Subject: Filling and sealing machine for our test packs

Hello,

We are the automation team of a diagnostics plant. We fill and seal small test packs on hand jigs and can't keep up. Please design an enclosed in-line indexing machine that does both. Our own workshop will build two a year.

The pack is polystyrene, 70 x 70 x 8 mm with 10 mm corners, and weighs 36 g empty. Its film comes already on, pierced over four filling ports on a 16 mm square. Each port leads to a chamber that takes 0.6 ml; the chambers lie on a 40 mm square. The film must then be welded in a ring round each chamber, 17 mm inside and 22 mm outside, at 150 °C with at least 4 kN over the four rings together. The weld must lie flat for 30 s before anything handles the pack.

We need 10 packs a minute over two shifts. One operator stands at the front and should load at least 40 usable packs at a time, with two batches ready side by side. Reagent comes in 2 l bottles, to be changed no more than once an hour and without opening a guard. Good packs go to the rear aisle in a 400 x 300 x 120 mm container. Faulty ones must never reach it.

The bay is 3.8 m long and 1.7 m deep, with ducting at 1.9 m. The floor allows 750 kg. We have 400 V three-phase at 16 A and air at 6 bar. The room runs from 10 to 30 °C, and the machine is wiped down daily with mild detergent.

Guarding has to follow ISO 14120 and ISO 13857. If air or power fails, nothing may drop, and the hot tool must come off the pack.

Regards,
Plant automation

# The design

**What six seconds must hold**

Ten packs a minute leaves 6 s a cycle. Every station works while the packs stand still, so the slowest one sets the pace. The largest force is the weld. The rings cover 4 × π/4 × (22² − 17²) = 613 mm², so 4 kN is 6.5 MPa on the film. A weld may end late in its stop, so thirty seconds flat means at least six steps between welding and unloading.

**A long track, worked from the front**

| Choice | Taken | Rejected, and why |
|---|---|---|
| Transport | Two chains with carriers 127 mm apart | A 16-stop dial at that pitch is 16 × 127/π = 650 mm across and fits the bay, but turns half its stations away from the operator |
| Taking a pack | Suction cup from below, through the nest | A side pusher delivers the pack edge-on, and it must still drop into a 4 mm pocket |
| Press frame | Four posts round the track | A C-frame reaching 110 mm turns 5.7 kN into 630 N m, which tilts the tool |

The shafts stand 21 pitches apart, 2,667 mm. The stations are at pitches 1 and 3 (magazines), 6 and 7 (sensors), 8 (dosing), 11 (press) and 19 (ejector). Eight steps after the press give at least 8 × 6 − 5.2 = 42.8 s of rest, even if the weld fills its whole stop.

**Moving 46 carriers and stopping them true**

A 40-tooth sprocket on 12.7 mm chain advances 508 mm a turn, so a four-stop cam indexer gives one pitch. The motor turns at 1,400 rpm and the worm is 25:1. The cam moves the track during 270° of its turn, so a step takes 0.75 × 60/56 = 0.8 s.

- **Needed:** about 30 kg at a peak of 1.1 m/s², plus sliding friction: (30 × 1.1 + 0.3 × 25 × 9.8) × 0.081 m ≈ 9 N m.
- **Available:** 50 N m rated. The overload clutch lets go at 60 N m.
- **Load path at 60 N m:** the chains share 740 N. The clutch key sees 60/0.015 = 4,000 N on 14 × 3 mm, or 95 MPa.

Chains stretch, so the carriers are not fixed rigidly to them. Each floats 2.5 mm either way along the track under two brass keepers, centred by foam collars. Two pins on the press tool draw it true. The chain is re-phased at the clutch when it stands 0.5 mm off at the press, and renewed at 0.3 % stretch. The magazine, ten pitches away, is then 0.5 + 0.003 × 1,270 = 4.3 mm off. A pack finds its nest from 4.7 mm off, which leaves little for other errors, so loading has to be tested at that offset.

The polyethylene rails grow more than the aluminium plates. Each is fixed at one screw and slides at five. Over 20 K the farthest screw, 1,380 mm away, moves about 4.3 mm in slots that allow 6.

**One pack at a time, with no way in for a finger while the track moves**

The first magazine holds 52 packs, 52 × 0.036 × 9.81 = 18 N. A spring-shut clamp holds the stack from the second pack up with 80 N. The cup pulls about 70 N at 0.7 bar of vacuum and draws the lowest pack past two spring retainers. It is 40 mm wide in a 50 mm window.

The second magazine takes the other batch. It leans, so the stack rests against three rods and stays open for loading.

One shutter closes both throats from below. Its 10 mm cylinder pushes with 47 N at 6 bar, under the 75 N allowed for a powered guard. The index has torque only while the shutter is proved shut.

**Filling through the film**

Four needles with silicone noses press round the ports at about 14 N each: 56 N, against the lift's 295 N at 6 bar. Each has its own pump piston. A full 2 l would fill 2,000/2.4 = 830 packs, but the float switch stops the cycle with up to 0.5 l left, so I count on 1,500/2.4 = 625. The bottle stands on the deck outside the guard. A pan between the chain runs catches spills.

**4 kN carried by the anvil**

Four die springs of 224 N/mm drive the tool. With a laser-cut 0.5 mm shim over each, they are fitted 2.5 mm compressed. At the end of the stroke, with the weld 0.5 mm deep and the carrier pressed 0.2 mm down onto the anvil, they give another 2.8 mm: 4 × 224 × 5.3 = 4.7 kN. Springs 10 % soft still give 4.3 kN; without the shims they would give only 3.9. The pins' shoulders then land on the carrier and set the depth. From then on they take part of the force, so the rings' share at full depth has to be measured.

A 100 mm cylinder at the full 6 bar gives 4.7 kN less a 0.73 kN return spring. That leaves 4.0 kN, short of the springs' 4.7 and with no room for a dip in the supply. A 125 would need about 4.5 bar. I take a 160, which needs about 2.7 bar and so rides out dips in the supply. At the regulator's limit of 3.2 bar it gives 5.7 kN.

At 5.7 kN:
- The anvil beam, 25 mm steel over a 220 mm span, sags about 0.03 mm.
- The crosshead sees 2,850 N × 52 mm over a 130 × 25 mm section, or 11 MPa.
- Each of the two M12 stand-off screws sees 2,850/84 = 34 MPa.

When air is lost, the spring lifts the ram with at least 410 N against 120 N of weight. Two 250 W heaters bring the 0.52 kg platen to 150 °C in a little over 2 minutes, before losses.

**Materials and processes for two machines a year**

Nothing here justifies a mould or die. Even the nests come to only 92 a year.

| Pieces | Material | Process, and what it asks |
|---|---|---|
| Frame | S235 tube, 60 x 60 x 3 | Sawn, drilled, welded, coated; wide holes and peel shims absorb 3 mm of weld error |
| Deck, skins | 304 sheet, 2 and 1.5 mm | Laser-cut, folded; the deck is split into six |
| Track plates | 6061, 12 mm | Laser-cut, drilled, tapped |
| Carriers | 6061 | Milled in two set-ups |
| Nests | Acetal | Milled in two set-ups |
| Chain and return rails | HDPE | Sawn from sheet, milled to section, drilled, tapped |
| Crosshead, anvil beam | S235 | Milled; four post seats bored in one set-up |
| Ram plate | 6061 | Milled; all seats bored in one set-up |
| Press posts | Hardened shafting | Sawn, ends ground and tapped |
| Platen | 6061, PTFE-coated | Milled with its rings |
| Locating pins | 420 stainless | Turned, hardened, ground |
| Guard | 6063 slotted profile, 5 mm polycarbonate | Sawn; routed |

Chains, indexer, motor, cylinders, pump, conveyor, valves and controls are bought.

**Guarding, cables and hoses**

A balanced door, 798 mm wide, rises 316 mm and gives access to needles and press. Its lock opens only once the track stands, the ram is up and the air is proved vented. Covers close the track's slot outside the guard.

The long power and signal cables have separate ducts under the deck. The platen's leads end in a box on the cool tool plate, so only flexible cables take the stroke. Each cup's hose rides in its own slot through the rear track plate.

**Building and servicing it**

The track is built on trestles, lowered into the frame and shimmed. Drive, panels and deck follow, then the stations, set against one carrier. The guard comes next, then the second magazine's rods, which lean over its roof. Skins and control boxes come last.

Nests unscrew from above, and the platen comes off from below. The tail shaft has 27 mm of take-up.

**Check against the brief**

| Target | Verdict |
|---|---|
| 10 packs a minute | To be tested: 6 s less 0.8 s index and 1.0 s press travel leaves 4.2 s for the weld |
| 0.6 ml in each chamber | Pump range 0.1 to 1 ml; dose to be tested |
| 150 °C, 4 kN | To be tested: 4.7 kN by calculation, and 4 × 224 × 0.9 × 5.3 = 4.3 kN with springs 10 % soft; weld quality also to be tested |
| 30 s flat | Met, at least 42 s |
| 40 usable packs, two batches | First magazine met: 52, with refill called at seven left, so 45 usable. The leaning one holds 54 up to the top of its shortest rod, so 47 usable; feeding from it to be tested |
| Bottle once an hour, guards shut | Guards shut: met. Once an hour to be tested: 62 min by calculation, which leaves only about 60 ml for priming shots |
| Good packs to the rear, faulty kept out | Rear outlet met. Rejects missed in part: a pack whose dose or weld was cut short rides on into a reject box, but nothing inspects a finished pack for a short dose or a leaking weld. A station between press and ejector must check every dose and weld, and the ejector may lift only what it passes; whether a camera sees both through the film has to be tested |
| 3.8 x 1.7 x 1.9 m | Met: 3.34 x 1.48 x 1.67 m, with bin and control box |
| 750 kg | Estimated 600 kg; to be weighed |
| 400 V 16 A, 6 bar | Met: about 1.1 kW, which even on one phase is under 5 A, and the press needs 2.7 bar. Air use per minute has to be worked out |
| 10 to 30 °C | Met for rail growth, 4.3 mm of the 6 allowed. How warm the switch box and cabinet get in a room at 30 °C is still to be calculated |
| Two shifts | Chain and rail wear to be tested |
| Daily wiping | Met on the stainless deck and skins. The guard profile's open slots can hold liquid, so snap-in strips close the empty ones, and a soft sealing bead those that hold a fixed pane; both are cut to length on the built guard and not drawn. Missed at the door: the slot that lifts it stays open until the bar gets a pull handle and a strip, and those that it runs in need a brush. The door's bar passes 2 mm from the posts, so the brush's place has to be worked out |
| ISO 14120, ISO 13857 | Designed to them; to be verified on the built machine, as must how soon the track and the ejector stop once the reject box comes off |
| Safe without air or power | Ram return met on force; clamps and needle check valve to be tested. Missed for the cups and the ejector, which have no check valve and can sink by up to 60 mm. Their three cylinders must get spring-applied rod locks, freed by air through a valve of their own; room for them behind the track has to be worked out |

**Weak spots that stay open**

- The 50 mm nest window lies under part of each welding ring, so the pack bridges it there. Weld evenness needs proving.
- At full chain stretch the needles are 1.6 mm off, and their seals bear 2 mm.
- The needle seals' squeeze of 1 mm depends on two spacers set by hand, in holes that leave 0.5 mm either way. A gauge for setting them must be added.
- The carriers run 0.2 mm above the anvil, so chain and rails take part of the press's load until that gap closes. The pins land 6 mm outside the anvil's edge, where the carrier can flex, so weld depth needs proving.
- Without dowels, a removed track or indexer must be aligned again.
- Emptying the reject box means undoing four screws, and stops the machine. With the box off a hand can reach the turning carriers and the ejector's yoke, so a coded safety switch under the drive cover, facing an actuator on the box, keeps torque off the index and the air vented until it is back.

**Unchecked packs and sinking cups hold up the release**

The model that follows has neither the checking station, nor the rod locks, nor the door's brush and pull handle, nor the gauge for the needle seals' spacers. All of these must be in it before the workshop builds the first machine.

design.py (build123d, millimetres) builds the pieces and their assembly, and ends with product, the parts list, where each made piece names the folder of its shop programs. Part 1 of 6:

FILE: design.py
"""In-line indexing machine that fills and seals small diagnostic packs.

y runs along the bed from the magazine end, x across it toward the operator, z up from the floor.
"""

import functools
import math
from collections import defaultdict, namedtuple
from contextlib import contextmanager

from build123d import *


# ---------------------------------------------------------------- sizes

# Deck
DECK_Z, DECK_HALF, DECK_LENGTH = 900, 475, 3340
DECK_T, DECK_R, DECK_EDGE = 2, 4, 36
UNDER_DECK = DECK_Z - DECK_T
SEAMS, SEAM_GAP = (300, 1630, 2915), 0.25
SLOT_HALF, SWING_HALF, SWING_Y = 48, 74, 60  # the slot widens where the carriers swing round a shaft

# Welded frame of square tube
TUBE, TUBE_WALL, TUBE_R = 60, 3, 5
HALF = TUBE / 2
FRONT_X, REAR_X = 360, -415  # the front uprights clear the tail bearing by 9.8
FRONT_FACE, REAR_FACE = FRONT_X + HALF, REAR_X - HALF
FRAME_MID, CROSS_LENGTH = (FRONT_X + REAR_X) / 2, FRONT_X - REAR_X - TUBE
NEAR_Y, CABINET_END, FAR_Y = 20, 2400, 3330
TOP_Z, MID_Z, LOW_Z = UNDER_DECK - HALF, 630, 382
KNOB_Y, KNOB_Z = (1187, 1857), 560
UPRIGHT_Y = (370, *KNOB_Y, CABINET_END - HALF)
HANGER_Y = (2760, FAR_Y - HALF)
PLINTH_Y, LEG_X, FAR_LEG_X = (370, 1765), 200, (-300, 100)
FOOT_Z, FOOT_PLATE, RIVET_NUT = 50, 20, 7
LUG_W, LUG_L, LUG_T, LUG_HOLE = 50, 55, 10, 35
WELD_PLAY = 3  # wide holes and peel shims take up that much of the weldment's error, each way
STUD_X, STUD_Y = (REAR_X + HALF + LUG_HOLE, FRONT_FACE + LUG_HOLE), (160, 480, 1500, 1740, 2810, 3130)

# Skins
SKIN, SKIN_R = 1.5, 1.5
FACE_X, FLOOR_Z, SKIN_TOP = 465, LOW_Z - HALF, 862
SKIN_SCREW_Z, END_SCREW_X = 850, 250
RECESS_Y, LEDGE_Z, LEDGE_SLOPE, LEDGE_SCREW_Z = 340, 715, 15, 770
LEDGE_BACK = LEDGE_Z + (FACE_X - FRONT_FACE) * math.tan(math.radians(LEDGE_SLOPE))
COVER_Z, COVER_RETURN = (FLOOR_Z, 688), 22
COVER_Y = ((342, 644), (648, 1520), (1524, 2396))
NARROW_SCREW_Z, COVER_STOP, COVER_LOCK_X, CLIP_ROOM = (440, 620), 40, -13, 3
COVER_PINS = [(y0 + COVER_STOP, y1 - COVER_STOP) for y0, y1 in COVER_Y]
SIDE_RAIL_X, SIDE_RAIL_Z, SIDE_RAIL_END = 450, (785, 835), 2190
SIDE_RAIL_SEAM, SIDE_RAIL_SCREWS = 1265, (400, 800, 1220, 1310, 1740, 2130)
THROTTLE_Y, RAIL_MID_Z, COCK_AT, RAIL_FACE_SCREWS = (637, 1414, 1644), 812, (432, 1470), (583, 1550)
MANIFOLD_Y, MANIFOLD_SCREW, MANIFOLD_WINDOW = 1036, 134, (196, 26)
LEDGE_TOP, LEDGE_WAY, HOSE_WAY_Y = 832, (2230, 804), (*THROTTLE_Y, MANIFOLD_Y)
REAR_PANEL, REAR_SCREWS = (CABINET_END - NEAR_Y) / 2, (100, 595, 1090)
REAR_SCREW_Y = [NEAR_Y + k * REAR_PANEL + y for k in (0, 1) for y in REAR_SCREWS]
DRIVE_COVER_SCREWS, TRAY_SCREW_Y = (2620, 3200), (120, 1100, 2280)
PLINTH_HALF, PLINTH_LEAN, PLINTH_LOW = 278, 8, 15
PLINTH_SCREW_X, PLINTH_SCREW_Z = 295, (120, 300)
MAINS_IN, AIR_IN, PLUG_LIES_AT = (-330, 200), (-270, 200), (-330, 420, 30)

# Track: two 08B-1 chains with a carrier on every tenth link
TRACK_X, TAIL_Y = 180, 413
LINK, TEETH, ROLLER = 12.7, 40, 8.5
PITCH, STEPS = 10 * LINK, 21
SPAN = STEPS * PITCH
PITCH_R = LINK / 2 / math.sin(math.pi / TEETH)
LINE_R = PITCH_R * math.cos(math.pi / TEETH)
CHAIN_X, TAB_X, TAB_H = 50, 12.7, 8.9  # ISO 606 K2 attachment
CARRIER_Z, CARRIER_R = 889, round(LINE_R + TAB_H, 1)
HEAD_Y, SHAFT_Z, SHAFT_D = TAIL_Y + SPAN, CARRIER_Z - CARRIER_R, 30
CARRIER, CARRIER_CORNER = (140, 104, 8), 6
NEST, NEST_H, NEST_DEPTH = (84, 96, 28), 6, 4
SPIGOT, SPIGOT_R, SPIGOT_PLAY, NEST_LEAD, NEST_PLAY, NEST_SCREW = 70, 16, 0.1, 0.6, 0.4, 42.5
CARRIER_FLOAT, KEEPER_X, KEEPER_PLAY = (0.5, 2.5), CHAIN_X + TAB_X, 0.2  # a carrier floats that far each way, across and along its chains
KEEPER, KEEPER_NECK, KEEPER_RECESS, KEEPER_SEAT = (14, 44, 3), (7, 20), (24, 50, 3.5), 5
COLLAR, COLLAR_T, COLLAR_Z, COLLAR_SQUEEZE = (11, 36), 3, 1.5, 0.6
PIN_BUSH, PIN_BUSH_HEAD, PIN_BUSH_RECESS = (5, 8), (11, 2.5), 11.5  # DIN 172 A 5 x 8
# The chain is phased anew at the clutch whenever it stands 0.5 off at the press. With 0.3 % of stretch the nests are then 4.3 off at the magazine, where the pack
# finds them from 4.7 and the cup clears by 5; 1.6 off at the needles, whose seals bear 2; and 3.6 off at the ejector, whose throat leaves 8 and the conveyor's guides 5.2
NEST_MOUTH, NEST_WINDOW = 2, 50
PACK, PACK_R, PACK_H = 70, 10, 8
PACK_FOOT, FILL_AT, FILL_PORT, CHANNEL, CHAMBER_AT, CHAMBER = 2.5, 8, (3, 0.6), (1, 0.4), 20, (14, 5)  # widths and depths
PACK_TOP = CARRIER_Z + CARRIER[2] + NEST_H - NEST_DEPTH + PACK_H
PLATE_IN, PLATE_T, PLATE_END = 76, 12, 110
PLATE_OUT = PLATE_IN + PLATE_T
PLATE_Z = (MID_Z + HALF - SHAFT_Z, UNDER_DECK - SHAFT_Z)
PLATE_WINDOWS = ((580, 680), (1530, 1900), (1960, 2320))
TRACK_LUG_Y = (*UPRIGHT_Y, HANGER_Y[0])
SPACER_Y, SPACER_Z = (190, 700, 1200, 1750, 2250, 2500), -55
# A rail is fast at one screw, by the press; the others slide in slots. 25 K move the farthest by 5.4
RAIL_HALF, RAIL_FAST, RAIL_SLOTS, RAIL_GROWTH = SPAN / 2 - 100, 230, (-1150, -690, -230, 690, 1150), 6
SLEEVE_D, SLEEVE_FLANGE, SLEEVE_PLAY, SLEEVE_END_PLAY = 12, (18, 2), 0.2, 0.5
CHAIN_RAIL_Z, CHAIN_RAIL_LOW, RETURN_RAIL_Z, RAIL_LEAD = 63, -9, -108, 45
SPACER_D, BEARER_Y, BEARER_WAY = 20, 40, 16  # a spacer either side of the needles bears the chain rails; the station angle has holes for their screws' heads
KEY_X, CLUTCH_KEY_X, KEY, KEY_PLAY = 38, -155, (22, 8, 7), 0.2  # DIN 6885 A 8 x 7 x 22
FLANGE_BOLT, BEARING_W, INSERT_W, RACE_X, SHAFT_END = 41.5, 40.2, 38.1, 18, 40  # UCF 206 flange units, from their mounting face
SLIDE, SLIDE_SLOT, JACK_Y, JACK_SCREW = (12, 220, 110), (78, 35), 124, 40
TAKE_UP = (-27, 3)  # the tail shaft's travel: 1 % of the chain's length, and slack to join it

# Stations, in pitches from the tail shaft
MAGAZINE, FEEDER, SENSORS, DOSER, PRESS, EJECTOR = 1, 3, (6, 7), 8, 11, 19


def station_y(k):
    return TAIL_Y + k * PITCH


# Index drive, from the head shaft's middle
WORM_RATIO, STOPS = 25, 4
CLUTCH_X, INDEXER_X, CAM_Z, WORM_Z, GEARBOX_Y = -132, -272, -70, 40, -150
INDEXER_FOOT, MOTOR_FACE, MOTOR_BOLT = (72, 65), -78, 46  # IEC frame 71 B5: bolt circle 130, spigot 110
TRIP_AT, TRIP_SCREW = (60, 0, -55), 9
DRIVE_PLATE_T, CLAMP_HUB, CLAMP_SCREW = 12, (-76, -54), (-65, 22)

# Guided cylinders: bore, stroke, body width, thickness, guide rod, rod spacing
Guided = namedtuple("Guided", "bore stroke width thick guide spacing")
DESTACK, LIFT, EJECT = Guided(25, 60, 93, 40, 16, 64), Guided(25, 50, 93, 40, 16, 64), Guided(16, 40, 76, 30, 10, 56)
YOKE_SCREW, BODY_SCREW_Y, BODY_SCREW_Z = 15, 17.5, (-32, -78)
FORK_Z, FORK_T, STEM, CUP_H = 773, 12, 85, 15
ELBOW_DROP, ELBOW_REACH, HOSE_SLOT_Y, HOSE_SLOT_W = 11, 18, 68, 14  # a cup's hose leaves the track by a slot of its own, that far behind the cup

# Magazines
STACK_Z, STACK_PACKS = 943, 52  # the cup rises 2 past the lowest pack
BASE_X, BASE_HALF, BASE_Z, BASE_T, BASE_CORNER = (-222, 112), 127, 1008, 12, 2
CHEEK_T, CHEEK_FOOT, CHEEK_TOP, CLEAR_T, CLEAR_KNOB_Z = 12, 60, 98, 6, 70
GUIDE_IN, GUIDE_W, GUIDE_T, GUIDE_V, GUIDE_TOPS, GUIDE_LEAD = 41, 34, 22, 9, (1542, 1448), 40
GUIDE_FOOT, GUIDE_SCREW, GUIDE_SCREW_Z = 940, 64, 10
BLOCK, BLOCK_IN, BLOCK_CLAMP = (70, 20, 42), 55, 105
THROAT, RETAINER_SCREW, GUIDE_SLOT = 74, (52, 10), (2 * (GUIDE_IN + GUIDE_W + 8), GUIDE_T + 2, 6)
RETAINER, RETAINER_X, RETAINER_BITE = (36, 1.2), 36, 2
GRIP_H, JAW, JAW_SCREW = 54, (15, 30), 8  # the stack clamp reaches down to the second pack
GRIP_STROKE, GRIP_BORE, GRIP_BODY, GRIP_SCREW, GRIP_YOKE_T, GRIP_PAD_T, GRIP_SQUEEZE, GRIP_PORT = 5, 25, (40, 40), 16, 8, 5, 1.5, 8
GRIP_OPEN = 3.5  # the stack stops the clamp 1.5 before its stroke ends, and so takes all of the spring's force
SHUTTER_Y, SHUTTER_Z, SHUTTER_T, SHUTTER_HALF, SHUTTER_TONGUE, SHUTTER_STROKE = 700, 918.5, 4, 42, 22, 80
SHUTTER_YOKE, SHUTTER_SCREW, SHUTTER_BODY, SHUTTER_PORTS, SHUTTER_PORT_Z = (-120, -105), 7.5, (-317, -202), (-308, -210), 30
SHUTTER_FEET = [(x, s * 30) for x in (-307, -245) for s in (-1, 1)]
SHUTTER_SWITCH, SHUTTER_SWITCH_SCREWS = ((-104, -76), 20, 12), [(-96, s * 12) for s in (-1, 1)]
OPEN_SWITCH = ((-308, -286), (10, 16), (18, 22))  # on the shutter's cylinder, over the piston when it is open
WALL_IN, WALL_HALF, WALL_SCREW, WALL_FOOT = 66, 61, (78, 30), SHUTTER_Z + SHUTTER_T + 2  # the walls round the throat
PLATE_SCREWS, EDGE_SCREW_X, CLEAR_SCREW_Y = ((60, -94), (60, 10)), -196, 117
FEEDER_X, FEEDER_HALF, FEEDER_T, FEEDER_CORNER, FEEDER_POST_X = (-180, 65), 65, 30, 3, -150
# The second magazine's rods and throat lean alike, toward the guard and a little to the rear. Two rods behind the stack square it, and one beside it sets it across the track
FEEDER_LEAN, FEEDER_THROAT, ROD_AT = (13, 2), 72, 42
FEEDER_RODS = ((-ROD_AT, 0, 525), (-14, ROD_AT, 485), (20, ROD_AT, 370))
HOOD_HALF, HOOD_Y, HOOD_Z, HOOD_SCREW_Y = 99, (278, 326, 470), (910, 944), (348, 450)
HOOD_FEET = [(TRACK_X + s * 90, HOOD_Y[0] - 10) for s in (-1, 1)]
STOP_BOX_AT, HANDLE_AT, RING_AT, SPARE_SCREW_AT = (232, 368), (140, 345), (282, 204), (277, 825)

# Sensor column and dosing station, from the track's middle
ANGLE, ANGLE_Y, ANGLE_SCREWS, ANGLE_Z = (150, 100, 10), (1110, 1490), (1150, 1300, 1450), 825
FEEDER_SCREWS, FEEDER_ANGLE_Y = [station_y(FEEDER) + s * 30 for s in (-1, 1)], [station_y(FEEDER) + s * 50 for s in (-1, 1)]
SENSOR_COLUMN, SENSOR_COLUMN_AT = (70, 50, 340), (-120, 1155)
SHELF_Z, SHELF_T = 962, 3
DOSING_COLUMN, DOSING_COLUMN_X = (80, 80, 335), -150
COLUMN_SCREW, PUMP, PUMP_SCREW = 18, (100, 90), 36
NEEDLE_ARM_Z, NEEDLE_BAR, NEEDLE_BAR_SCREW, BARB_H = 1074, (70, 30, 25), 28, 14
SEAL, SEAL_SQUEEZE, TIP_GAP = (8, 6), 1, 1  # at the stroke's end the seals are squeezed, and the steel tips stay clear of the pack
SEAL_Z, NEEDLE_TIP_Z = PACK_TOP + LIFT.stroke - SEAL_SQUEEZE, PACK_TOP + LIFT.stroke + TIP_GAP
PUMP_INLET, PUMP_AIR = (0, 26, 0), ((-10, -26, 0), (10, -26, 0))
JUNCTION_AT, REGULATOR_AT = (-75, 1025), (295, 1950)
PAN, PAN_Z, PAN_RIM, PAN_DEPTH, PAN_R, PAN_SCREW = (2 * PLATE_IN, 400, 32), 778, 4, 16, 12, (140, 8)
DRAIN_WAY_Z, DRAIN_OUT = 735, (-340, 1300)
BOTTLE_AT, BOTTLE_H, TUB, TUB_FLOOR, TUB_SCREW, LANCE_TOP, LANCE_PORT = (-350, 2275), 215, (190, 100), 12, 50, 24, 12  # behind the guard

# Press
POST_D, POST_X, POST_Y, POST_SEAT = 30, 110, 60, 5
BEAM_Z, PRESS_PLATE, BEAM_SCREW = 825, (270, 170, 25), 106
BEAM_HALF, BEAM_R = BEAM_SCREW + 12, 7
ANVIL, ANVIL_LEAD, ANVIL_SCREW, ANVIL_SHIM, ANVIL_GAP = (70, 100, 4), 1, 35, 0.5, 0.2  # the gap is under the carrier
PRESS_CORNER, TOOL_CORNER, PUSH_ROD_D, ROD_WAY = 8, 6, 25, 40
BUSH_PLAY, BUSH_PRESS, PILOT_PLAY = 0.2, 0.07, 0.05  # the bushes stay free once pressed in, and with the ram warm
RIM, STRIPPER_T, STRIPPER_SCREW_Y = (17, 22), 2, 55  # the welding rings' diameters, and the plate that they reach through
FENCE_X, FENCE_Y, FENCE_H = 76, 80, 76  # its walls round the hot platen
RAM_Z, CROSSHEAD_Z, FLANGE_Z, COUPLING_Z = 1051, 1240, 1388, 1280
STANDOFF_X, CYLINDER, CYLINDER_BOLT, PRESS_STROKE = 58, 180, 70, 50
PORT_Y, PORT_Z = -50, (20, 132)
SPRING_AT, SPRING_FITTED, SPRING_SHIM, FLOAT = (40, 18), 30, 0.5, 4  # a spring is fitted together with its shim
SHOULDER_D, SHOULDER_SEAT = 10, 2  # ISO 7379
TOOL_BUSH_D, TOOL_BUSH_FLANGE, TOOL_BUSH_PLAY, TOOL_BUSH_PRESS = 14, (18, 3), 0.3, 0.04
TOOL, TOOL_T, INSULATOR_T, PLATEN, PLATEN_T, RIM_H = 110, 12, 18, (96, 70), 30, 7.5
PLATEN_SCREW, HEATER_Y, PLATEN_EARTH, PIN_AT, MELT = 27, 16, (23, 23), 41, 0.5  # the rings melt that far into the pack
LIMITER_AT, LIMITER_H = (-20, PLATEN[1] / 2, 20), 14
HEATER_BOX, HEATER_BOX_SCREW, BOX_GLAND, BOX_GLAND_Z = (30, 34, (-6, 28)), 26, 18, 17
TOOL_Z = RAM_Z - SPRING_FITTED - TOOL_T
PLATEN_Z = TOOL_Z - INSULATOR_T - PLATEN_T

# Outlet
OUTLET_X, OUTLET_HALF, OUTLET_H = (-200, 62), 50, 48
OUTLET_SCREW_X, NOZZLE_X = (-180, -110), 48
CONVEYOR_X, CONVEYOR_HALF, CONVEYOR_FEET = (-710, -84), 47, [(x, s * 58) for x in (-480, -280) for s in (-1, 1)]
BAND_HALF, BAND_T, BAND_PLAY, DRUM_D, DRUM_Z, GEARMOTOR_L, OUTLET_GAP = 40, 1, 0.2, 18, 12, 70, 12
BAND_TOP = DRUM_Z + DRUM_D / 2 + BAND_T
BIN, BIN_X, BIN_Z, BIN_SHELF_T, BIN_SCREWS = (300, 400, 120), -630, 760, 4, [station_y(EJECTOR) + k * 150 for k in (-1, 0, 1)]
HEAD_HOOD_HALF, HEAD_HOOD_H, HEAD_HOOD_Y, HEAD_HOOD_LAP, HEAD_HOOD_SCREW = 75, 18, (-85, 185), 13, (105, (-40, 150))
REJECT_Y, REJECT_BOX, REJECT_SCREW = 80, (72, 100, 48), (86, 75)  # from the head shaft; half width, half length and depth
REJECT_SWITCH, REJECT_SWITCH_SCREW, REJECT_PLUG, REJECT_GAP = (60, 20, 16), 22, (12, 14), 4
REJECT_ACTUATOR, REJECT_ACTUATOR_SCREW, REJECT_ACTUATOR_Z = (40, 10, 14), 12, 10
REJECT_SWITCH_Y = REJECT_Y - REJECT_BOX[1] - 3 - SKIN - REJECT_ACTUATOR[1] - REJECT_GAP - REJECT_SWITCH[1] / 2
GALLOWS_X, GALLOWS_H, GALLOWS_D = -125, 225, 12
SOCKET, SOCKET_Z, SOCKET_SCREW = (55, 44, 32), 881, 14

# Clear covers over the deck's slot; they reach 120 into the guard, as ISO 13857 asks behind the 17 gap under its low bars
SLOT_COVER_HALF, SLOT_COVER_X, SLOT_COVER_Z, SLOT_THROAT, STAND_OFF = 72, 60, 910, 76, 7.1
EJECTOR_THROAT = 86  # along the track
INFEED_COVER, INFEED_SCREWS = (HOOD_Y[-1] + 3, 1040), (500, 690, 875, 1020)
OUTFEED_COVER, OUTFEED_SCREWS = (2000, HEAD_Y + HEAD_HOOD_Y[0] + HEAD_HOOD_LAP), (2020, 2200, 2450, 2700, 2985)

# Guard of 30 mm slotted profile
BAR, TALL_BAR, BAR_SLOT, BAR_CORE = 30, 45, 6, 4.2
SLOT_DEPTH, PANE_T, PANE_PLAY = 8, 5, 1.5  # at sides and top, for a pane to grow in as it warms
CAP_PIN, CAP_BARB, PANE_PAD = 3.6, 4.6, 40
PANE_IN = SLOT_DEPTH - PANE_PLAY
GUARD_X = DECK_HALF - BAR / 2
SILL_Z, BELT_Z, CROWN_Z, TALL_TOP = DECK_Z + BAR / 2, 1265, 1640, 1665
LEAN, SLOPE_FOOT_Y, GUARD_FRONT, STAGGER = 8, 891, 915, 12
TALL_Y, FAR_BAR_Y, SECOND_BAR_Y = (1312.5, 2142.5), 2142.5, 1258
UPPER_Y, INNER_X, LOW_BAR_Z, DOOR_HEAD_Z = 1652, 420, 932, 1645
FAR_BAR_Z = (LOW_BAR_Z, BELT_Z - BAR, CROWN_Z - BAR)
FAR_CROWN_SCREWS = (-320, 280)
SILL_SCREW_Y = {1: (1000, 1220, 1420, 2030), -1: (1000, 1500, 2030)}
LOW_ROOF_SCREWS = [(x, y) for x in (-GUARD_X, GUARD_X) for y in (1000, 1200)] + [(-GUARD_X, 1560), (INNER_X, 1560)]
TOP_ROOF_SCREWS = [(x, y) for x in (-GUARD_X, INNER_X) for y in (1740, 2060)]
DOOR_HALF = (TALL_Y[1] - TALL_Y[0] - TALL_BAR) / 2
DOOR_SCREWS, DOOR_BAR_SCREWS, DOOR_CLAMP_Z = (-300, -100, 100, 300), (-200, -24, 24, 200), 1295
BUFFER_T, BALANCER_D, BALANCER_DROP, BALANCER_SCREW, CORD_X, CORD_Y = 4, 44, 38, 10, 441.5, DOOR_BAR_SCREWS[2]
GAP_STRIP, GAP_STRIP_SCREWS = (14, 24), (-350, -100, 100, 280)
DOOR_TRAVEL = BELT_Z - SILL_Z - BAR - BUFFER_T
DOOR_SWITCH_SCREWS, LOCK_DEEP, LOCK_Y, LOCK_SCREWS, TONGUE_X, TONGUE_HALF = (-18, 18), 38, (-100, 30), (-85, 20), (-17, -14), 8
DOOR_SWITCH_Y, RISER_Y, RISER_Z, RISER_SCREWS = 2060, 1010, (1150, 1590), (22, 46)

# Control box, hung at 30 deg, and the grey switch box on the deck
DESK, DESK_TILT, DESK_AT = (270, 380, 110), 30, (443, 2390, 840)
DESK_BRACKET_Z, DESK_SCREW_Y, DESK_SCREW_X = 883, (-120, 0, 120), (35, 110)
SWITCH_BOX, SWITCH_BOX_AT = (420, 295, 350), (-150, 167.5)  # its width and its inside
SWITCH_BOX_SCREW, BOX_RAIL_Z, TAB, BOX_TAB_Z = (195, 62), 200, (24, 24, 5), (50, 260)

# Mounting plates, ducts and ways through the deck
PANEL_Z, PANEL_SCREW_Z, PANEL_T, PANEL_SCREW_Y = (416, 596), (436, 576), 3, 15
PANEL_MID = sum(PANEL_Z) / 2
SERVICE_Y, DUMP_Y, VALVES_Y, VACUUM_Y, POWER_RAIL_Y, INVERTER_Y, EARTH_AT = 480, 620, 850, 1070, 1420, 1720, (1640, 440)
VALVE_Y = [28 * (k - 4.5) for k in range(10)]
FRAME_EARTH = (FRONT_X - 12, 1360, LOW_Z + HALF + TAB[0] / 2)
DUCT_X, DUCT, DUCT_Y = (-340, -250), (60, 40, 2), (300, 2790)
GROMMETS = {"power": (-290, 262), "inputs": (-195, 262), "outputs": (-111, 262), "safety": (-35, 262), "junction": (-175, 1025),
            "doser": (-90, 1429), "press": (-20, 1760), "heaters": (-20, 1810), "regulator": (295, 2060)}
SMALL_GROMMETS = {"stop box": (20, 370), "outlet": (10, 2700), "gallows": (10, 2970), "conveyor": (-290, 2660),
                  "clamps": (10, 600), "shutter": (-180, SHUTTER_Y), "shutter switch": (20, 650)}  # outside the guard, so too small for a finger
GROMMET_D, SMALL_GROMMET_D, CLINCH_HOLE = 40, 14, 6.4

# ---------------------------------------------------------------- features

X, Y, Z = Vector(1, 0, 0), Vector(0, 1, 0), Vector(0, 0, 1)
BOTH = (-1, 1)
CUT = Mode.SUBTRACT
THREAD = {4: 0.7, 5: 0.8, 6: 1, 8: 1.25, 10: 1.5, 12: 1.75, 16: 2, 22: 1.5}
CLEARANCE = {4: 4.5, 5: 5.5, 6: 6.6, 8: 9, 10: 11, 12: 13.5, 16: 16.5, 22: 22.5}
TAP_DRILL = {4: 3.3, 5: 4.2, 6: 5, 8: 6.8, 10: 8.5, 12: 10.2, 16: 14, 22: 20.5}
CAP_HEAD = {4: 7, 5: 8.5, 6: 10, 8: 13, 10: 16, 12: 18}
COUNTERBORE = {6: 11, 8: 15, 10: 18, 12: 20}
HEX_KEY = {4: 3, 5: 4, 6: 5, 8: 6, 10: 8, 12: 10}
POINT = 0.3  # a 118 deg drill's point, in diameters

Bore = namedtuple("Bore", "kind size at way depth seat blind tag")
BORES = []


def piece(**words):
    """Enters a piece in the parts list. It is built once, and keeps its holes and threads in .bores."""
    def enter(make):
        @functools.wraps(make)
        @functools.cache
        def build():
            BORES.clear()
            part = make()
            build.bores = list(BORES)
            return part
        build.folder = make.__name__.removeprefix("make_")
        build.title, build.words = build.folder.replace("_", " ").capitalize(), words
        return build
    return enter


def made(material, finish=None, **words):
    return piece(material=material, finish=finish or material, **words)


def bought(name, finish, grams=None, material="mild steel S235", **words):
    return piece(bought=name, finish=finish, material=material, **({"grams": grams} if grams else {}), **words)


def ends(size):
    """A pair in rising order, a single number as that much either side of 0."""
    return sorted(size) if isinstance(size, (tuple, list)) else (-size, size)


def square(a, b, z=0):
    return [(i * a, j * b, z) for i in BOTH for j in BOTH]


def pad(u, v, r=0, mode=Mode.ADD):
    """A rectangle in the open sketch, between the ends u and v."""
    (u0, u1), (v0, v1) = ends(u), ends(v)
    with Locations(((u0 + u1) / 2, (v0 + v1) / 2)):
        RectangleRounded(u1 - u0, v1 - v0, r, mode=mode) if r else Rectangle(u1 - u0, v1 - v0, mode=mode)


def slab(w, l, r, z, mode=Mode.ADD):
    """A plate w x l about the z axis, with corners of radius r."""
    block(w / 2, l / 2, z, r, mode=mode)


def block(x, y, z, r=0, about=Z, mode=Mode.ADD):
    """A block between the ends x, y and z; its edges along `about` have the radius r."""
    plane, u, v, w = (Plane.XY, x, y, z) if about == Z else (Plane.YZ, y, z, x) if about == X else (Plane.ZX, z, x, y)
    w0, w1 = ends(w)
    with BuildSketch(plane.offset(w0)) as outline:
        pad(u, v, r)
    extrude(outline.sketch, amount=w1 - w0, dir=about, mode=mode)


def slot(w, l, z, points=((0, 0),), mode=Mode.ADD):
    """A shape w x l with round ends, along y, at each point."""
    with BuildSketch(Plane.XY.offset(z[0])) as outline:
        with Locations(*points):
            SlotOverall(l, w, rotation=90)
    extrude(outline.sketch, amount=z[1] - z[0], dir=Z, mode=mode)


def prism(plane, points, w, mode=Mode.ADD):
    w0, w1 = ends(w)
    with BuildSketch(plane.offset(w0)) as outline:
        Polygon(*points, align=None)
    extrude(outline.sketch, amount=w1 - w0, dir=plane.z_dir, mode=mode)


def turned(outline, points=((0, 0, 0),), way=Z, mode=Mode.ADD):
    """Revolves an outline of (radius, length) about `way`, at each point."""
    body = Solid.revolve(Face(Wire.make_polygon([(r, 0, h) for r, h in outline])), 360, Axis.Z)
    with Locations(*[Plane(p, z_dir=way) for p in points]):
        add(body, mode=mode)


def rod(d, length, points=((0, 0, 0),), way=Z, chamfer=0, mode=Mode.ADD):
    (a, b), r, c = length if isinstance(length, tuple) else (0, length), d / 2, chamfer
    turned([(0, a), (r - c, a), (r, a + c), (r, b - c), (r - c, b), (0, b)] if c else [(0, a), (r, a), (r, b), (0, b)], points, way, mode)


def hexagon(flats, length, at=(0, 0, 0), way=Z, mode=Mode.ADD):
    with BuildSketch(Plane(at, z_dir=way).offset(length[0])) as outline:
        RegularPolygon(flats / 2, 6, major_radius=False)
    extrude(outline.sketch, amount=length[1] - length[0], dir=way, mode=mode)


def fold(plane, points, w, t=SKIN, r=SKIN_R):
    """Bent sheet, drawn on `plane` and extruded over w: one face runs through the points, the metal lies to their left."""
    near = [Vector(*p) for p in points]
    runs = [(b - a).normalized() for a, b in zip(near, near[1:])]
    left = [Z.cross(run) for run in runs]
    far = [p + (a + b) * (t / (1 + a.dot(b))) for p, a, b in zip(near, [left[0], *left], [*left, left[-1]])]
    w0, w1 = ends(w)
    with BuildSketch(plane.offset(w0)) as section:
        Polygon(*near, *far[::-1], align=None)
        for p, q, a, b in zip(near[1:], far[1:], runs, runs[1:]):
            inner, outer = (q, p) if a.cross(b).Z > 0 else (p, q)
            fillet(section.vertices().sort_by_distance(inner)[0], r)
            fillet(section.vertices().sort_by_distance(outer)[0], r + t)
    extrude(section.sketch, amount=w1 - w0, dir=plane.z_dir)


def fold_along_y(points, y, t=SKIN, r=SKIN_R):
    y0, y1 = ends(y)
    fold(Plane.XZ, points, (-y1, -y0), t, r)


def bores(kind, size, outline, points, way, depth, seat=0, blind=False, tag=None):
    turned([(0, outline[0][1]), *outline] + ([(0, outline[-1][1])] if outline[-1][0] else []), points, way, CUT)
    BORES.extend(Bore(kind, size, Vector(p), way, depth, seat, blind, tag) for p in points)


def drill(d, points, way, depth, blind=False, past=0):
    bores("drill", d, [(d / 2, -past), (d / 2, depth)] + [(0, depth + POINT * d)] * blind, points, way, depth, blind=blind)


def recess(d, points, way, depth):
    """A shallow hole with a flat floor."""
    bores("recess", d, [(d / 2, 0), (d / 2, depth)], points, way, depth, blind=True)


def ream(d, points, way, depth, blind=False, lead=0.5):
    """An H7 hole with a lead-in."""
    floor = [((d - 0.2) / 2, depth), ((d - 0.2) / 2, depth + 0.5), (0, depth + 0.5 + POINT * (d - 0.2))] * blind
    bores("ream", d, [(d / 2 + lead, 0), (d / 2, lead), (d / 2, depth), *floor], points, way, depth, lead, blind)


def clear(m, points, way, depth, tag=None):
    """Clearance holes for M screws that come in along `way`."""
    bores("clear", m, [(CLEARANCE[m] / 2, 0), (CLEARANCE[m] / 2, depth)], points, way, depth, tag=tag)


def sink(m, points, way, depth, tag=None, proud=0, past=0):
    """Clearance holes countersunk for ISO 10642, whose head stands `proud`; on a slanted face the cone runs `past` the point."""
    r, head = CLEARANCE[m] / 2, 1.12 * m - proud
    bores("sink", m, [(head + past, -past), (r, head - r), (r, depth)], points, way, depth, -proud, tag=tag)


def counterbore(m, points, way, depth, seat, tag=None):
    r, head = CLEARANCE[m] / 2, COUNTERBORE[m] / 2
    bores("counterbore", m, [(head, 0), (head, seat), (r, seat), (r, depth)], points, way, depth, seat, tag=tag)


def tap(m, points, way, depth, blind=False, tag=None, past=0):
    """Tapped holes; a blind one is drilled three pitches deeper."""
    core, floor = TAP_DRILL[m], depth + 3 * THREAD[m]
    bores("tap", m, [(m / 2, -past), (m / 2, depth)] + [(core / 2, depth), (core / 2, floor), (0, floor + POINT * core)] * blind, points, way, depth, blind=blind, tag=tag)


def stud(m, length, at=(0, 0, 0), way=-Z, tag=None):
    """The male thread of a bought part; "fine" ones have a pitch of 1.5."""
    turned([(0, 0), (m / 2, 0), (m / 2, length - 0.6), (m / 2 - 0.6, length), (0, length)], [at], way)
    BORES.append(Bore("stud", m, Vector(at), way, length, 0, False, tag))


STEEL, STAINLESS, HARD_STAINLESS, ALUMINIUM = "mild steel S235", "stainless steel 304", "stainless steel 420", "aluminium 6061-T6"
FRAME_GREY, BOX_GREY, BEIGE, RED, BLUE_GREY = "#8d9092 paint", "#8f9186 paint", "#b3a08a paint", "#b5281e paint", "#7f939e paint"
BLACK, NICKEL, ZINC, WARM = "black plastic", "nickel", "zinc steel", "#a9a596 anodised"


# ---------------------------------------------------------------- standard parts


WASHER_T, WIDE_WASHER = 1.6, {6: (22, 2), 8: (28, 3)}


def standard(title, name, finish=STAINLESS):
    """A catalogue part under its own title."""
    def enter(make):
        build = piece(bought=name, finish=finish)(make)
        build.title = title
        return build
    return enter


def shank(m, length):
    turned([(0, 0), (m / 2, 0), (m / 2, length - 0.6), (m / 2 - 0.6, length), (0, length)], way=-Z)


@functools.cache
def cap_screw(m, length):
    @standard(f"Cap screw M{m}x{length}", f"ISO4762 M{m}x{length}")
    def make():
        r = CAP_HEAD[m] / 2
        with BuildPart() as part:
            shank(m, length)
            turned([(0, 0), (r, 0), (r, 0.9 * m), (r - 0.09 * m, m), (0, m)])
            hexagon(HEX_KEY[m], (0.45 * m, m), mode=CUT)
        return part.part
    return make


@functools.cache
def button_screw(m, length):
    @standard(f"Button screw M{m}x{length}", f"ISO7380 M{m}x{length}")
    def make():
        r, h = {4: 3.8, 5: 4.75, 6: 5.25, 8: 7}[m], 0.55 * m
        with BuildPart() as part:
            shank(m, length)
            turned([(0, 0), (r, 0), (r, 0.15 * h), (0.8 * r, 0.62 * h), (0.45 * r, h), (0, h)])
            hexagon(0.6 * m, (0.3 * h, h), mode=CUT)
        return part.part
    return make


@functools.cache
def hex_bolt(m, length):
    @standard(f"Hex bolt M{m}x{length}", f"ISO4017 M{m}x{length}")
    def make():
        with BuildPart() as part:
            shank(m, length)
            hexagon({6: 10, 8: 13}[m], (0, {6: 4, 8: 5.3}[m]))
        return part.part
    return make


@functools.cache
def sunk_screw(m, length):
    @standard(f"Countersunk screw M{m}x{length}", f"ISO10642 M{m}x{length}")
    def make():
        with BuildPart() as part:
            shank(m, length)
            turned([(0, 0), (1.12 * m, 0), (m / 2, 0.62 * m), (0, 0.62 * m)], way=-Z)
            hexagon(0.6 * m, (-0.44 * m, 0), mode=CUT)
        return part.part
    return make


@functools.cache
def set_screw(m, length):
    @standard(f"Set screw M{m}x{length}", f"ISO4026 M{m}x{length}")
    def make():
        with BuildPart() as part:
            shank(m, length)
            hexagon(m / 2, (-0.5 * m, 0), mode=CUT)
        return part.part
    return make


@functools.cache
def nut(m, thin=False):
    @standard(f"{'Thin nut' if thin else 'Nut'} M{m}", f"{'ISO4035' if thin else 'ISO4032'} M{m}")
    def make():
        h = m / 2 if thin else {6: 5.2, 8: 6.8}[m]
        with BuildPart() as part:
            hexagon({6: 10, 8: 13, 16: 24}[m], (0, h))
            rod(m, h, mode=CUT)
        return part.part
    return make


# Clinch parts are of the hardened kind that is sold for stainless sheet
@standard("Clinch stud", "STUD M6x20", HARD_STAINLESS)
def make_clinch_stud():
    with BuildPart() as part:
        turned([(0, 0), (3, 0), (3, 19.4), (2.4, 20), (0, 20)])
    return part.part


@standard("Clinch nut", "CLINCH M5", HARD_STAINLESS)
def make_clinch_nut():
    with BuildPart() as part:
        turned([(2.5, -0.9), (3.2, -0.9), (3.2, 0), (4.35, 0), (4.35, 2), (2.5, 2)])
    return part.part


@standard("Clinch stand-off", "STANDOFF M5x12", HARD_STAINLESS)
def make_clinch_stand_off():
    with BuildPart() as part:
        turned([(2.5, 0), (STAND_OFF / 2, 0), (STAND_OFF / 2, 12), (2.5, 12)])
    return part.part


@standard("Self-locking nut M4", "ISO10511 M4")
def make_self_locking_nut():
    with BuildPart() as part:
        hexagon(7, (0, 3.2))
        turned([(0, 3.2), (3.3, 3.2), (2.8, 5), (0, 5)])
        rod(4, 5, mode=CUT)
    return part.part


@standard("Washer M6", "ISO7089 M6")
def make_washer():
    with BuildPart() as part:
        turned([(3.2, 0), (6, 0), (6, WASHER_T), (3.2, WASHER_T)])
    return part.part


@functools.cache
def wide_washer(m):
    @standard(f"Wide washer M{m}", f"extra large washer DIN 440 R, {CLEARANCE[m]} x {WIDE_WASHER[m][0]}")
    def make():
        d, t = WIDE_WASHER[m]
        with BuildPart() as part:
            rod(d, t)
            rod(CLEARANCE[m], t, mode=CUT)
        return part.part
    return make


@bought("laminated peel shim 24 x 9 x 5, leaves of 0.05", STAINLESS, material=STAINLESS)
def make_peel_shim():
    """As peeled for a frame without error."""
    with BuildPart() as part:
        rod(24, WELD_PLAY)
        rod(CLEARANCE[8], WELD_PLAY, mode=CUT)
    return part.part


@bought("flush-head knurled rivet nut M5, grip 3", ZINC)
def make_rivet_nut():
    with BuildPart() as part:
        rod(RIVET_NUT, 9, way=-Z, chamfer=0.3)
        rod(5.3, 3.5, way=-Z, mode=CUT)
        tap(5, [(0, 0, -3.5)], -Z, 5.5)
    return part.part


@bought("slot nut M5 for 6 mm slot", ZINC)
def make_slot_nut():
    """Lies behind the slot's lips; its origin is on the profile's face, and +z points out of the slot."""
    with BuildPart() as part:
        prism(Plane.XZ, [(-5.5, -2), (-5.5, -5), (-4, -7), (4, -7), (5.5, -5), (5.5, -2)], 7)
        tap(5, [(0, 0, -2)], -Z, 5)
    return part.part


@bought("lock nut M16 x 1.5", NICKEL, material="brass C360")
def make_lock_nut():
    with BuildPart() as part:
        hexagon(22, (0, 5))
        tap(16, [(0, 0, 0)], Z, 5, tag="fine")
    return part.part


@bought("ring nut M22 x 1.5", BLACK, material="PA6")
def make_ring_nut():
    with BuildPart() as part:
        rod(29, 7, chamfer=0.6)
        tap(22, [(0, 0, 0)], Z, 7)
    return part.part


def snap_bushing(d):
    r = d / 2
    turned([(r - 2.5, -6), (r - 0.5, -6), (r, -5), (r, 0), (r + 3, 0), (r + 3, 2), (r - 2.5, 2)])


@bought("cable bushing 40", BLACK, material="PA6")
def make_bushing():
    with BuildPart() as part:
        snap_bushing(GROMMET_D)
    return part.part


@bought("cable bushing 14", BLACK, material="PA6")
def make_small_bushing():
    with BuildPart() as part:
        snap_bushing(SMALL_GROMMET_D)
    return part.part


@bought("cable gland M16 with lock nut thread", "#77797b plastic", material="PA6")
def make_gland():
    with BuildPart() as part:
        stud(16, 11, tag="fine")
        hexagon(21, (0, 4))
        turned([(0, 4), (10.5, 4), (10.5, 19), (8, 25), (0, 25)])
        rod(10.2, (-11, 25), mode=CUT)
    return part.part


@bought("bulkhead air coupling M16 for 10 mm tube, with lockable venting slide", NICKEL, material="brass C360")
def make_air_inlet():
    with BuildPart() as part:
        stud(16, 14, tag="fine")
        hexagon(21, (0, 6))
        rod(20, (6, 36), chamfer=2)
        turned([(0, 36), (6, 36), (6, 44), (4.5, 46), (6, 48), (5, 56), (0, 56)])
        rod(7, (-14, 56), mode=CUT)
    return part.part


@bought("bulkhead hose coupling M16 for the waste line, 8 mm tube", "chrome", material="stainless steel 316")
def make_drain_outlet():
    with BuildPart() as part:
        stud(16, 14, tag="fine")
        hexagon(21, (0, 6))
        rod(10, (6, 26), chamfer=1)
        rod(6, (-14, 26), mode=CUT)
    return part.part


@bought("CEE plug 400 V 16 A, five poles, with cord grip", "#c8202c plastic", 190, "PA6")
def make_mains_plug():
    with BuildPart() as part:
        turned([(0, 0), (14, 0), (20, 25), (30, 60), (30, 95), (28, 95), (28, 130), (25, 130), (25, 98), (0, 98)], way=Y)
        rod(5, (98, 124), [(X * 13).rotate(Axis.Y, 72 * k) for k in range(5)], Y)
    return part.part


# ---------------------------------------------------------------- frame


def tube(way, length):
    with BuildSketch(Plane((0, 0, 0), z_dir=way)) as section:
        pad(HALF, HALF, TUBE_R)
        pad(HALF - TUBE_WALL, HALF - TUBE_WALL, TUBE_R - TUBE_WALL, CUT)
    a, b = length if isinstance(length, tuple) else (0, length)
    extrude(section.sketch.moved(Location(way * a)), amount=b - a, dir=way)


@made(STEEL, FRAME_GREY)
def make_front_top_rail():
    with BuildPart() as part:
        tube(Y, FAR_Y - NEAR_Y)
        drill(RIVET_NUT, [(HALF, y - NEAR_Y, SKIN_SCREW_Z - TOP_Z) for y in (*SIDE_RAIL_SCREWS, *DRIVE_COVER_SCREWS)], -X, TUBE_WALL)
        drill(RIVET_NUT, [(HALF, DESK_AT[1] + y - NEAR_Y, DESK_BRACKET_Z - TOP_Z) for y in DESK_SCREW_Y], -X, TUBE_WALL)
    return part.part


@made(STEEL, FRAME_GREY)
def make_rear_top_rail():
    with BuildPart() as part:
        tube(Y, FAR_Y - NEAR_Y)
        drill(RIVET_NUT, [(-HALF, y - NEAR_Y, SKIN_SCREW_Z - TOP_Z) for y in (*REAR_SCREW_Y, *DRIVE_COVER_SCREWS, *BIN_SCREWS)], X, TUBE_WALL)
    return part.part


def bottom_rail():
    tube(Y, CABINET_END - NEAR_Y)
    drill(RIVET_NUT, [(0, y - NEAR_Y, -HALF) for y in TRAY_SCREW_Y], Z, TUBE_WALL)


@made(STEEL, FRAME_GREY)
def make_front_bottom_rail():
    with BuildPart() as part:
        bottom_rail()
    return part.part


@made(STEEL, FRAME_GREY)
def make_rear_bottom_rail():
    with BuildPart() as part:
        bottom_rail()
        drill(RIVET_NUT, [(-HALF, y - NEAR_Y, 0) for y in REAR_SCREW_Y], X, TUBE_WALL)
    return part.part


@made(STEEL, FRAME_GREY)
def make_rear_upright():
    with BuildPart() as part:
        tube(Z, TOP_Z - LOW_Z - TUBE)
    return part.part


@made(STEEL, FRAME_GREY)
def make_front_upright():
    foot = LOW_Z + HALF
    with BuildPart() as part:
        tube(Z, TOP_Z - LOW_Z - TUBE)
        drill(RIVET_NUT, [(HALF, s * PANEL_SCREW_Y, LEDGE_SCREW_Z - foot) for s in BOTH], -X, TUBE_WALL)
        drill(RIVET_NUT, [(-HALF, s * PANEL_SCREW_Y, z - foot) for s in BOTH for z in PANEL_SCREW_Z], X, TUBE_WALL)
    return part.part


@made(STEEL, FRAME_GREY)
def make_hanger():
    with BuildPart() as part:
        tube(Z, TOP_Z - MID_Z)
    return part.part


CROSS = (-CROSS_LENGTH / 2, CROSS_LENGTH / 2)


@made(STEEL, FRAME_GREY)
def make_end_cross_tube():
    with BuildPart() as part:
        tube(X, CROSS)
        drill(RIVET_NUT, [(s * END_SCREW_X, HALF, SKIN_SCREW_Z - TOP_Z) for s in BOTH], -Y, TUBE_WALL)
    return part.part


@made(STEEL, FRAME_GREY)
def make_track_cross_tube():
    with BuildPart() as part:
        tube(X, CROSS)
        drill(RIVET_NUT, [(x - FRAME_MID, 0, HALF) for x in DUCT_X], -Z, TUBE_WALL)
    return part.part


@made(STEEL, FRAME_GREY)
def make_floor_cross_tube():
    with BuildPart() as part:
        tube(X, CROSS)
        drill(RIVET_NUT, [(s * PLINTH_SCREW_X - FRAME_MID, 0, -HALF) for s in BOTH], Z, TUBE_WALL)
    return part.part


@made(STEEL, FRAME_GREY)
def make_leg():
    foot = FOOT_Z + FOOT_PLATE
    with BuildPart() as part:
        tube(Z, FLOOR_Z - foot)
        drill(RIVET_NUT, [(0, HALF, z - foot) for z in PLINTH_SCREW_Z], -Y, TUBE_WALL)
    return part.part


@made(STEEL, FRAME_GREY)
def make_foot_plate():
    with BuildPart() as part:
        block(HALF, HALF, (0, FOOT_PLATE), TUBE_R)
        tap(16, [(0, 0, 0)], Z, FOOT_PLATE)
    return part.part


@bought("levelling foot 70 x M16 with rubber pad", STAINLESS, 420)
def make_levelling_foot():
    with BuildPart() as part:
        turned([(0, 0), (35, 0), (35, 6), (14, 18), (0, 18)])
        hexagon(19, (18, 28))
        stud(16, 75, (0, 0, 28), Z)
    return part.part


@made(STEEL, FRAME_GREY)
def make_lug():
    """Welded on by its edge at z = 0; holds the track and the deck. Its faces stay bare, and earth them."""
    with BuildPart() as part:
        block((0, LUG_T), LUG_W / 2, (0, LUG_L), 1.5, X)
        drill(6 + 2 * WELD_PLAY, [(LUG_T, 0, LUG_HOLE)], -X, LUG_T)
    return part.part


COVER_POST = (20, FACE_X - SKIN - FRONT_FACE)


@made(STEEL, FRAME_GREY)
def make_cover_post():
    """A cover is screwed to it; its recess takes the knob's clip."""
    d, length = COVER_POST
    with BuildPart() as part:
        rod(d, length, chamfer=0.5)
        tap(8, [(0, 0, length)], -Z, 20, blind=True)
        recess(COUNTERBORE[8], [(0, 0, length)], -Z, CLIP_ROOM)
    return part.part


@made(STEEL, FRAME_GREY)
def make_pin_post():
    """Takes a cover's pin, so that the cover stays upright when it is undone. It is tacked on with its cover as the jig."""
    d, length = COVER_POST
    with BuildPart() as part:
        rod(d, length, chamfer=0.5)
        drill(CLEARANCE[6], [(0, 0, length)], -Z, 22, blind=True)
    return part.part


@made(STEEL, FRAME_GREY)
def make_drive_plate():
    """The indexer is shimmed and shifted on it until it runs true with the head shaft, then bolted through."""
    with BuildPart() as part:
        block(INDEXER_FOOT[0] + 22, (HANGER_Y[0] - 20 - HEAD_Y, HANGER_Y[1] + 20 - HEAD_Y), (0, DRIVE_PLATE_T), 8)
        drill(8 + 2 * WELD_PLAY, square(*INDEXER_FOOT), Z, DRIVE_PLATE_T)
    return part.part


# ---------------------------------------------------------------- skins


def vents(plane, rows, columns, w):
    """A field of upright slots, too narrow for a finger."""
    w0, w1 = ends(w)
    with BuildSketch(plane.offset(w0)) as slots:
        with GridLocations(16, 70, columns, rows):
            SlotOverall(56, 6, rotation=90)
    extrude(slots.sketch, amount=w1 - w0, dir=plane.z_dir, mode=CUT)


LEGS = [(s * LEG_X, y) for y in PLINTH_Y for s in BOTH] + [(x, UPRIGHT_Y[-1]) for x in FAR_LEG_X]


@made(STAINLESS)
def make_tray():
    with BuildPart() as part:
        block((REAR_FACE, FACE_X), (NEAR_Y, CABINET_END), (-SKIN, 0), 2)
        for x, y in LEGS:
            block((x - HALF - 2, x + HALF + 2), (y - HALF - 2, y + HALF + (2 if y in PLINTH_Y else 10)), (-SKIN, 0), 4, mode=CUT)
        clear(5, [(x, y, -SKIN) for x in (REAR_X, FRONT_X) for y in TRAY_SCREW_Y], Z, SKIN, "rail")
        clear(5, [(s * PLINTH_SCREW_X, y, -SKIN) for s in BOTH for y in PLINTH_Y], Z, SKIN)
        clear(5, [(FACE_X + COVER_LOCK_X, y, -SKIN) for pins in COVER_PINS[1:] for y in pins], Z, SKIN, "covers")
        clear(16, [(*p, -SKIN) for p in (MAINS_IN, AIR_IN, DRAIN_OUT)], Z, SKIN)
    return part.part


PLINTH_TOP = FLOOR_Z - SKIN
PLINTH_NECK = PLINTH_HALF - (PLINTH_TOP - PLINTH_LOW) * math.tan(math.radians(PLINTH_LEAN)) + 4
PLINTH_REACH = (PLINTH_Y[1] - PLINTH_Y[0]) / 2

@made("steel DC01", BEIGE)
def make_plinth_side():
    with BuildPart() as part:
        fold_along_y([(PLINTH_SCREW_X + 15, 0), (PLINTH_NECK, 0), (PLINTH_HALF + 4, PLINTH_LOW - PLINTH_TOP)], PLINTH_REACH + HALF + SKIN)
        clear(5, [(PLINTH_SCREW_X, s * PLINTH_REACH, -SKIN) for s in BOTH], Z, SKIN)
    return part.part


@made("steel DC01", BEIGE)
def make_plinth_end():
    top, low = -0.5, PLINTH_LOW - PLINTH_TOP
    with BuildPart() as part:
        prism(Plane.XZ, [(-PLINTH_HALF - 3.5, low), (PLINTH_HALF + 3.5, low), (PLINTH_NECK - 0.5, top), (0.5 - PLINTH_NECK, top)], (-SKIN, 0))
        clear(5, [(s * LEG_X, SKIN, z - PLINTH_TOP) for s in BOTH for z in PLINTH_SCREW_Z], -Y, SKIN)
    return part.part


def end_screws(y, way, heights):
    clear(5, [(FRAME_MID + s * END_SCREW_X, y, z + SKIN_SCREW_Z - TOP_Z - FLOOR_Z) for s in BOTH for z in heights], way, SKIN)


@made(STAINLESS)
def make_near_panel():
    """Wraps the magazine end, and closes the recess."""
    with BuildPart() as part:
        fold(Plane.XY, [(REAR_FACE, -SKIN), (FACE_X, -SKIN), (FACE_X, RECESS_Y - NEAR_Y), (FRONT_FACE + 2, RECESS_Y - NEAR_Y)], (0.5, SKIN_TOP - FLOOR_Z))
        end_screws(-SKIN, Y, (LOW_Z, TOP_Z))
    return part.part


@made(STAINLESS)
def make_cabinet_end():
    outline = [(REAR_FACE, FLOOR_Z), (FACE_X, FLOOR_Z), (FACE_X, LEDGE_Z), (FRONT_FACE, LEDGE_BACK), (FRONT_FACE, MID_Z), (REAR_FACE, MID_Z)]
    with BuildPart() as part:
        prism(Plane.XZ, [(x, z - FLOOR_Z) for x, z in outline], (-SKIN, 0))
        end_screws(SKIN, -Y, (LOW_Z, MID_Z))
    return part.part


@made(STAINLESS)
def make_far_panel():
    with BuildPart() as part:
        block((REAR_FACE, FRONT_FACE), (0, SKIN), (MID_Z - HALF - FLOOR_Z, SKIN_TOP - FLOOR_Z), 2, Y)
        end_screws(SKIN, -Y, (MID_Z, TOP_Z))
    return part.part


@made(STAINLESS)
def make_rear_panel():
    with BuildPart() as part:
        block((-SKIN, 0), (0.5, REAR_PANEL - 0.5), (0, SKIN_TOP - FLOOR_Z), 2, X)
        vents(Plane.YZ.shift_origin((0, REAR_PANEL / 2, 170)), 1, 16, (-SKIN, 0))
        clear(5, [(-SKIN, y, z - FLOOR_Z) for y in REAR_SCREWS for z in (LOW_Z, SKIN_SCREW_Z)], X, SKIN)
    return part.part


@made(STAINLESS)
def make_drive_cover():
    low, top, start = MID_Z - HALF - 4, SKIN_TOP - 2, CABINET_END + 8
    with BuildPart() as part:
        fold_along_y([(REAR_FACE - SKIN, top - low), (REAR_FACE - SKIN, 0), (FRONT_FACE + SKIN, 0), (FRONT_FACE + SKIN, top - low)], (start - HEAD_Y, FAR_Y - HEAD_Y))
        vents(Plane.YZ.shift_origin((0, GEARBOX_Y, 160)), 2, 10, (REAR_FACE - SKIN, REAR_FACE))
        for x, way in ((REAR_FACE - SKIN, X), (FRONT_FACE + SKIN, -X)):
            clear(5, [(x, y - HEAD_Y, SKIN_SCREW_Z - low) for y in DRIVE_COVER_SCREWS], way, SKIN, "frame")
        clear(5, [(REAR_FACE - SKIN, y - HEAD_Y, SKIN_SCREW_Z - low) for y in BIN_SCREWS], X, SKIN)
        block([TRACK_X + s * (REJECT_BOX[0] - 2) for s in BOTH], [REJECT_Y + s * REJECT_BOX[1] for s in BOTH], (0, SKIN), 5, mode=CUT)
        drill(CLINCH_HOLE, [(TRACK_X + x, REJECT_Y + y, SKIN) for x, y, _ in square(*REJECT_SCREW)], -Z, SKIN)
        drill(CLINCH_HOLE, [(TRACK_X + s * REJECT_SWITCH_SCREW, REJECT_SWITCH_Y, SKIN) for s in BOTH], -Z, SKIN)
        drill(REJECT_PLUG[0] + 2, [(TRACK_X, REJECT_SWITCH_Y, SKIN)], -Z, SKIN)
    return part.part


def between(places, y0, y1):
    """The places from y0 to y1, counted from the recess's near end."""
    return [y - RECESS_Y for y in places if y0 < y < y1]


def ledge(y0, y1):
    """A length of the slope above the covers; two meet on an upright. Its back shuts the track off from hands."""
    out, screws = FACE_X - SKIN - FRONT_FACE, [y + s * PANEL_SCREW_Y for y in UPRIGHT_Y for s in BOTH]
    fold_along_y([(0, LEDGE_TOP - LEDGE_Z), (0, LEDGE_BACK - LEDGE_Z - SKIN), (out, -SKIN), (out, COVER_Z[1] + 2 - LEDGE_Z)], (y0 - RECESS_Y + 0.5, y1 - RECESS_Y))
    clear(5, [(SKIN, y, LEDGE_SCREW_Z - LEDGE_Z) for y in between(screws, y0, y1)], -X, SKIN)
    drill(SMALL_GROMMET_D, [(SKIN, y, RAIL_MID_Z - LEDGE_Z) for y in between(HOSE_WAY_Y, y0, y1)], -X, SKIN)


@made(STAINLESS)
def make_near_ledge():
    with BuildPart() as part:
        ledge(RECESS_Y, KNOB_Y[0])
    return part.part


@made(STAINLESS)
def make_far_ledge():
    with BuildPart() as part:
        ledge(KNOB_Y[0], CABINET_END)
        drill(GROMMET_D, [(SKIN, LEDGE_WAY[0] - RECESS_Y, LEDGE_WAY[1] - LEDGE_Z)], -X, SKIN)
    return part.part


def cover(k, screws):
    """A cover with a return along its top and its foot. It stands on the tray and slides onto its pins.
    One with a knob is also screwed from below, so that it takes a tool to bare the switchgear and the chain."""
    (y0, y1), (z0, z1) = COVER_Y[k], COVER_Z
    fold_along_y([(-COVER_RETURN, 0), (0, 0), (0, z1 - z0), (-COVER_RETURN, z1 - z0)], (0, y1 - y0))
    clear(8, [(0, y - y0, z - z0) for y, z in screws], -X, SKIN)
    drill(6, [(0, y - y0, LOW_Z - z0) for y in COVER_PINS[k]], -X, SKIN)  # flush studs
    if len(screws) == 1:
        drill(CLINCH_HOLE, [(COVER_LOCK_X, y - y0, SKIN) for y in COVER_PINS[k]], -Z, SKIN)


@made(STAINLESS)
def make_narrow_cover():
    with BuildPart() as part:
        cover(0, [(UPRIGHT_Y[0], z) for z in NARROW_SCREW_Z])
    return part.part


@made(STAINLESS)
def make_air_cover():
    with BuildPart() as part:
        cover(1, [(KNOB_Y[0], KNOB_Z)])
    return part.part


@made(STAINLESS)
def make_power_cover():
    with BuildPart() as part:
        cover(2, [(KNOB_Y[1], KNOB_Z)])
    return part.part


CLIP_T, CLIP_Z = 0.7, -SKIN - 1.5


@bought("mushroom knob 36 with M8 stud, grooved for a clip", BLACK, 45, "PA6")
def make_cover_knob():
    """Its clip keeps it on the cover, as the grip."""
    with BuildPart() as part:
        turned([(0, 0), (12, 0), (10, 6), (10, 20), (18, 27), (19, 36), (16, 42), (0, 45)])
        rod(8, (CLIP_Z + CLIP_T + 0.05, 0))
        rod(6, (CLIP_Z, 0))
        stud(8, 14, (0, 0, CLIP_Z))
    return part.part


@standard("Knob clip", "DIN6799 6")
def make_knob_clip():
    with BuildPart() as part:
        rod(12, CLIP_T)
        rod(6, CLIP_T, mode=CUT)
        block((0, 7), 2.6, (0, CLIP_T), mode=CUT)
    return part.part


RAIL_OUT, RAIL_LOW, RAIL_TOP = SIDE_RAIL_X - FRONT_FACE, SIDE_RAIL_Z[0] - RAIL_MID_Z, SIDE_RAIL_Z[1] - RAIL_MID_Z


def side_rail(y0, y1):
    """A length of the air duct under the deck's edge."""
    section = [(0, SKIN_TOP - RAIL_MID_Z), (0, RAIL_TOP - SKIN), (RAIL_OUT - SKIN, RAIL_TOP - SKIN), (RAIL_OUT - SKIN, RAIL_LOW + SKIN), (RAIL_OUT - 34, RAIL_LOW + SKIN)]
    fold_along_y(section, (y0 - RECESS_Y + 0.5, y1 - RECESS_Y))
    clear(5, [(SKIN, y, SKIN_SCREW_Z - RAIL_MID_Z) for y in between(SIDE_RAIL_SCREWS, y0, y1)], -X, SKIN, "frame")
    clear(16, [(RAIL_OUT, y, 0) for y in between(THROTTLE_Y, y0, y1)], -X, SKIN)
    drill(CLINCH_HOLE, [(RAIL_OUT, y, 0) for y in between(RAIL_FACE_SCREWS, y0, y1)], -X, SKIN)
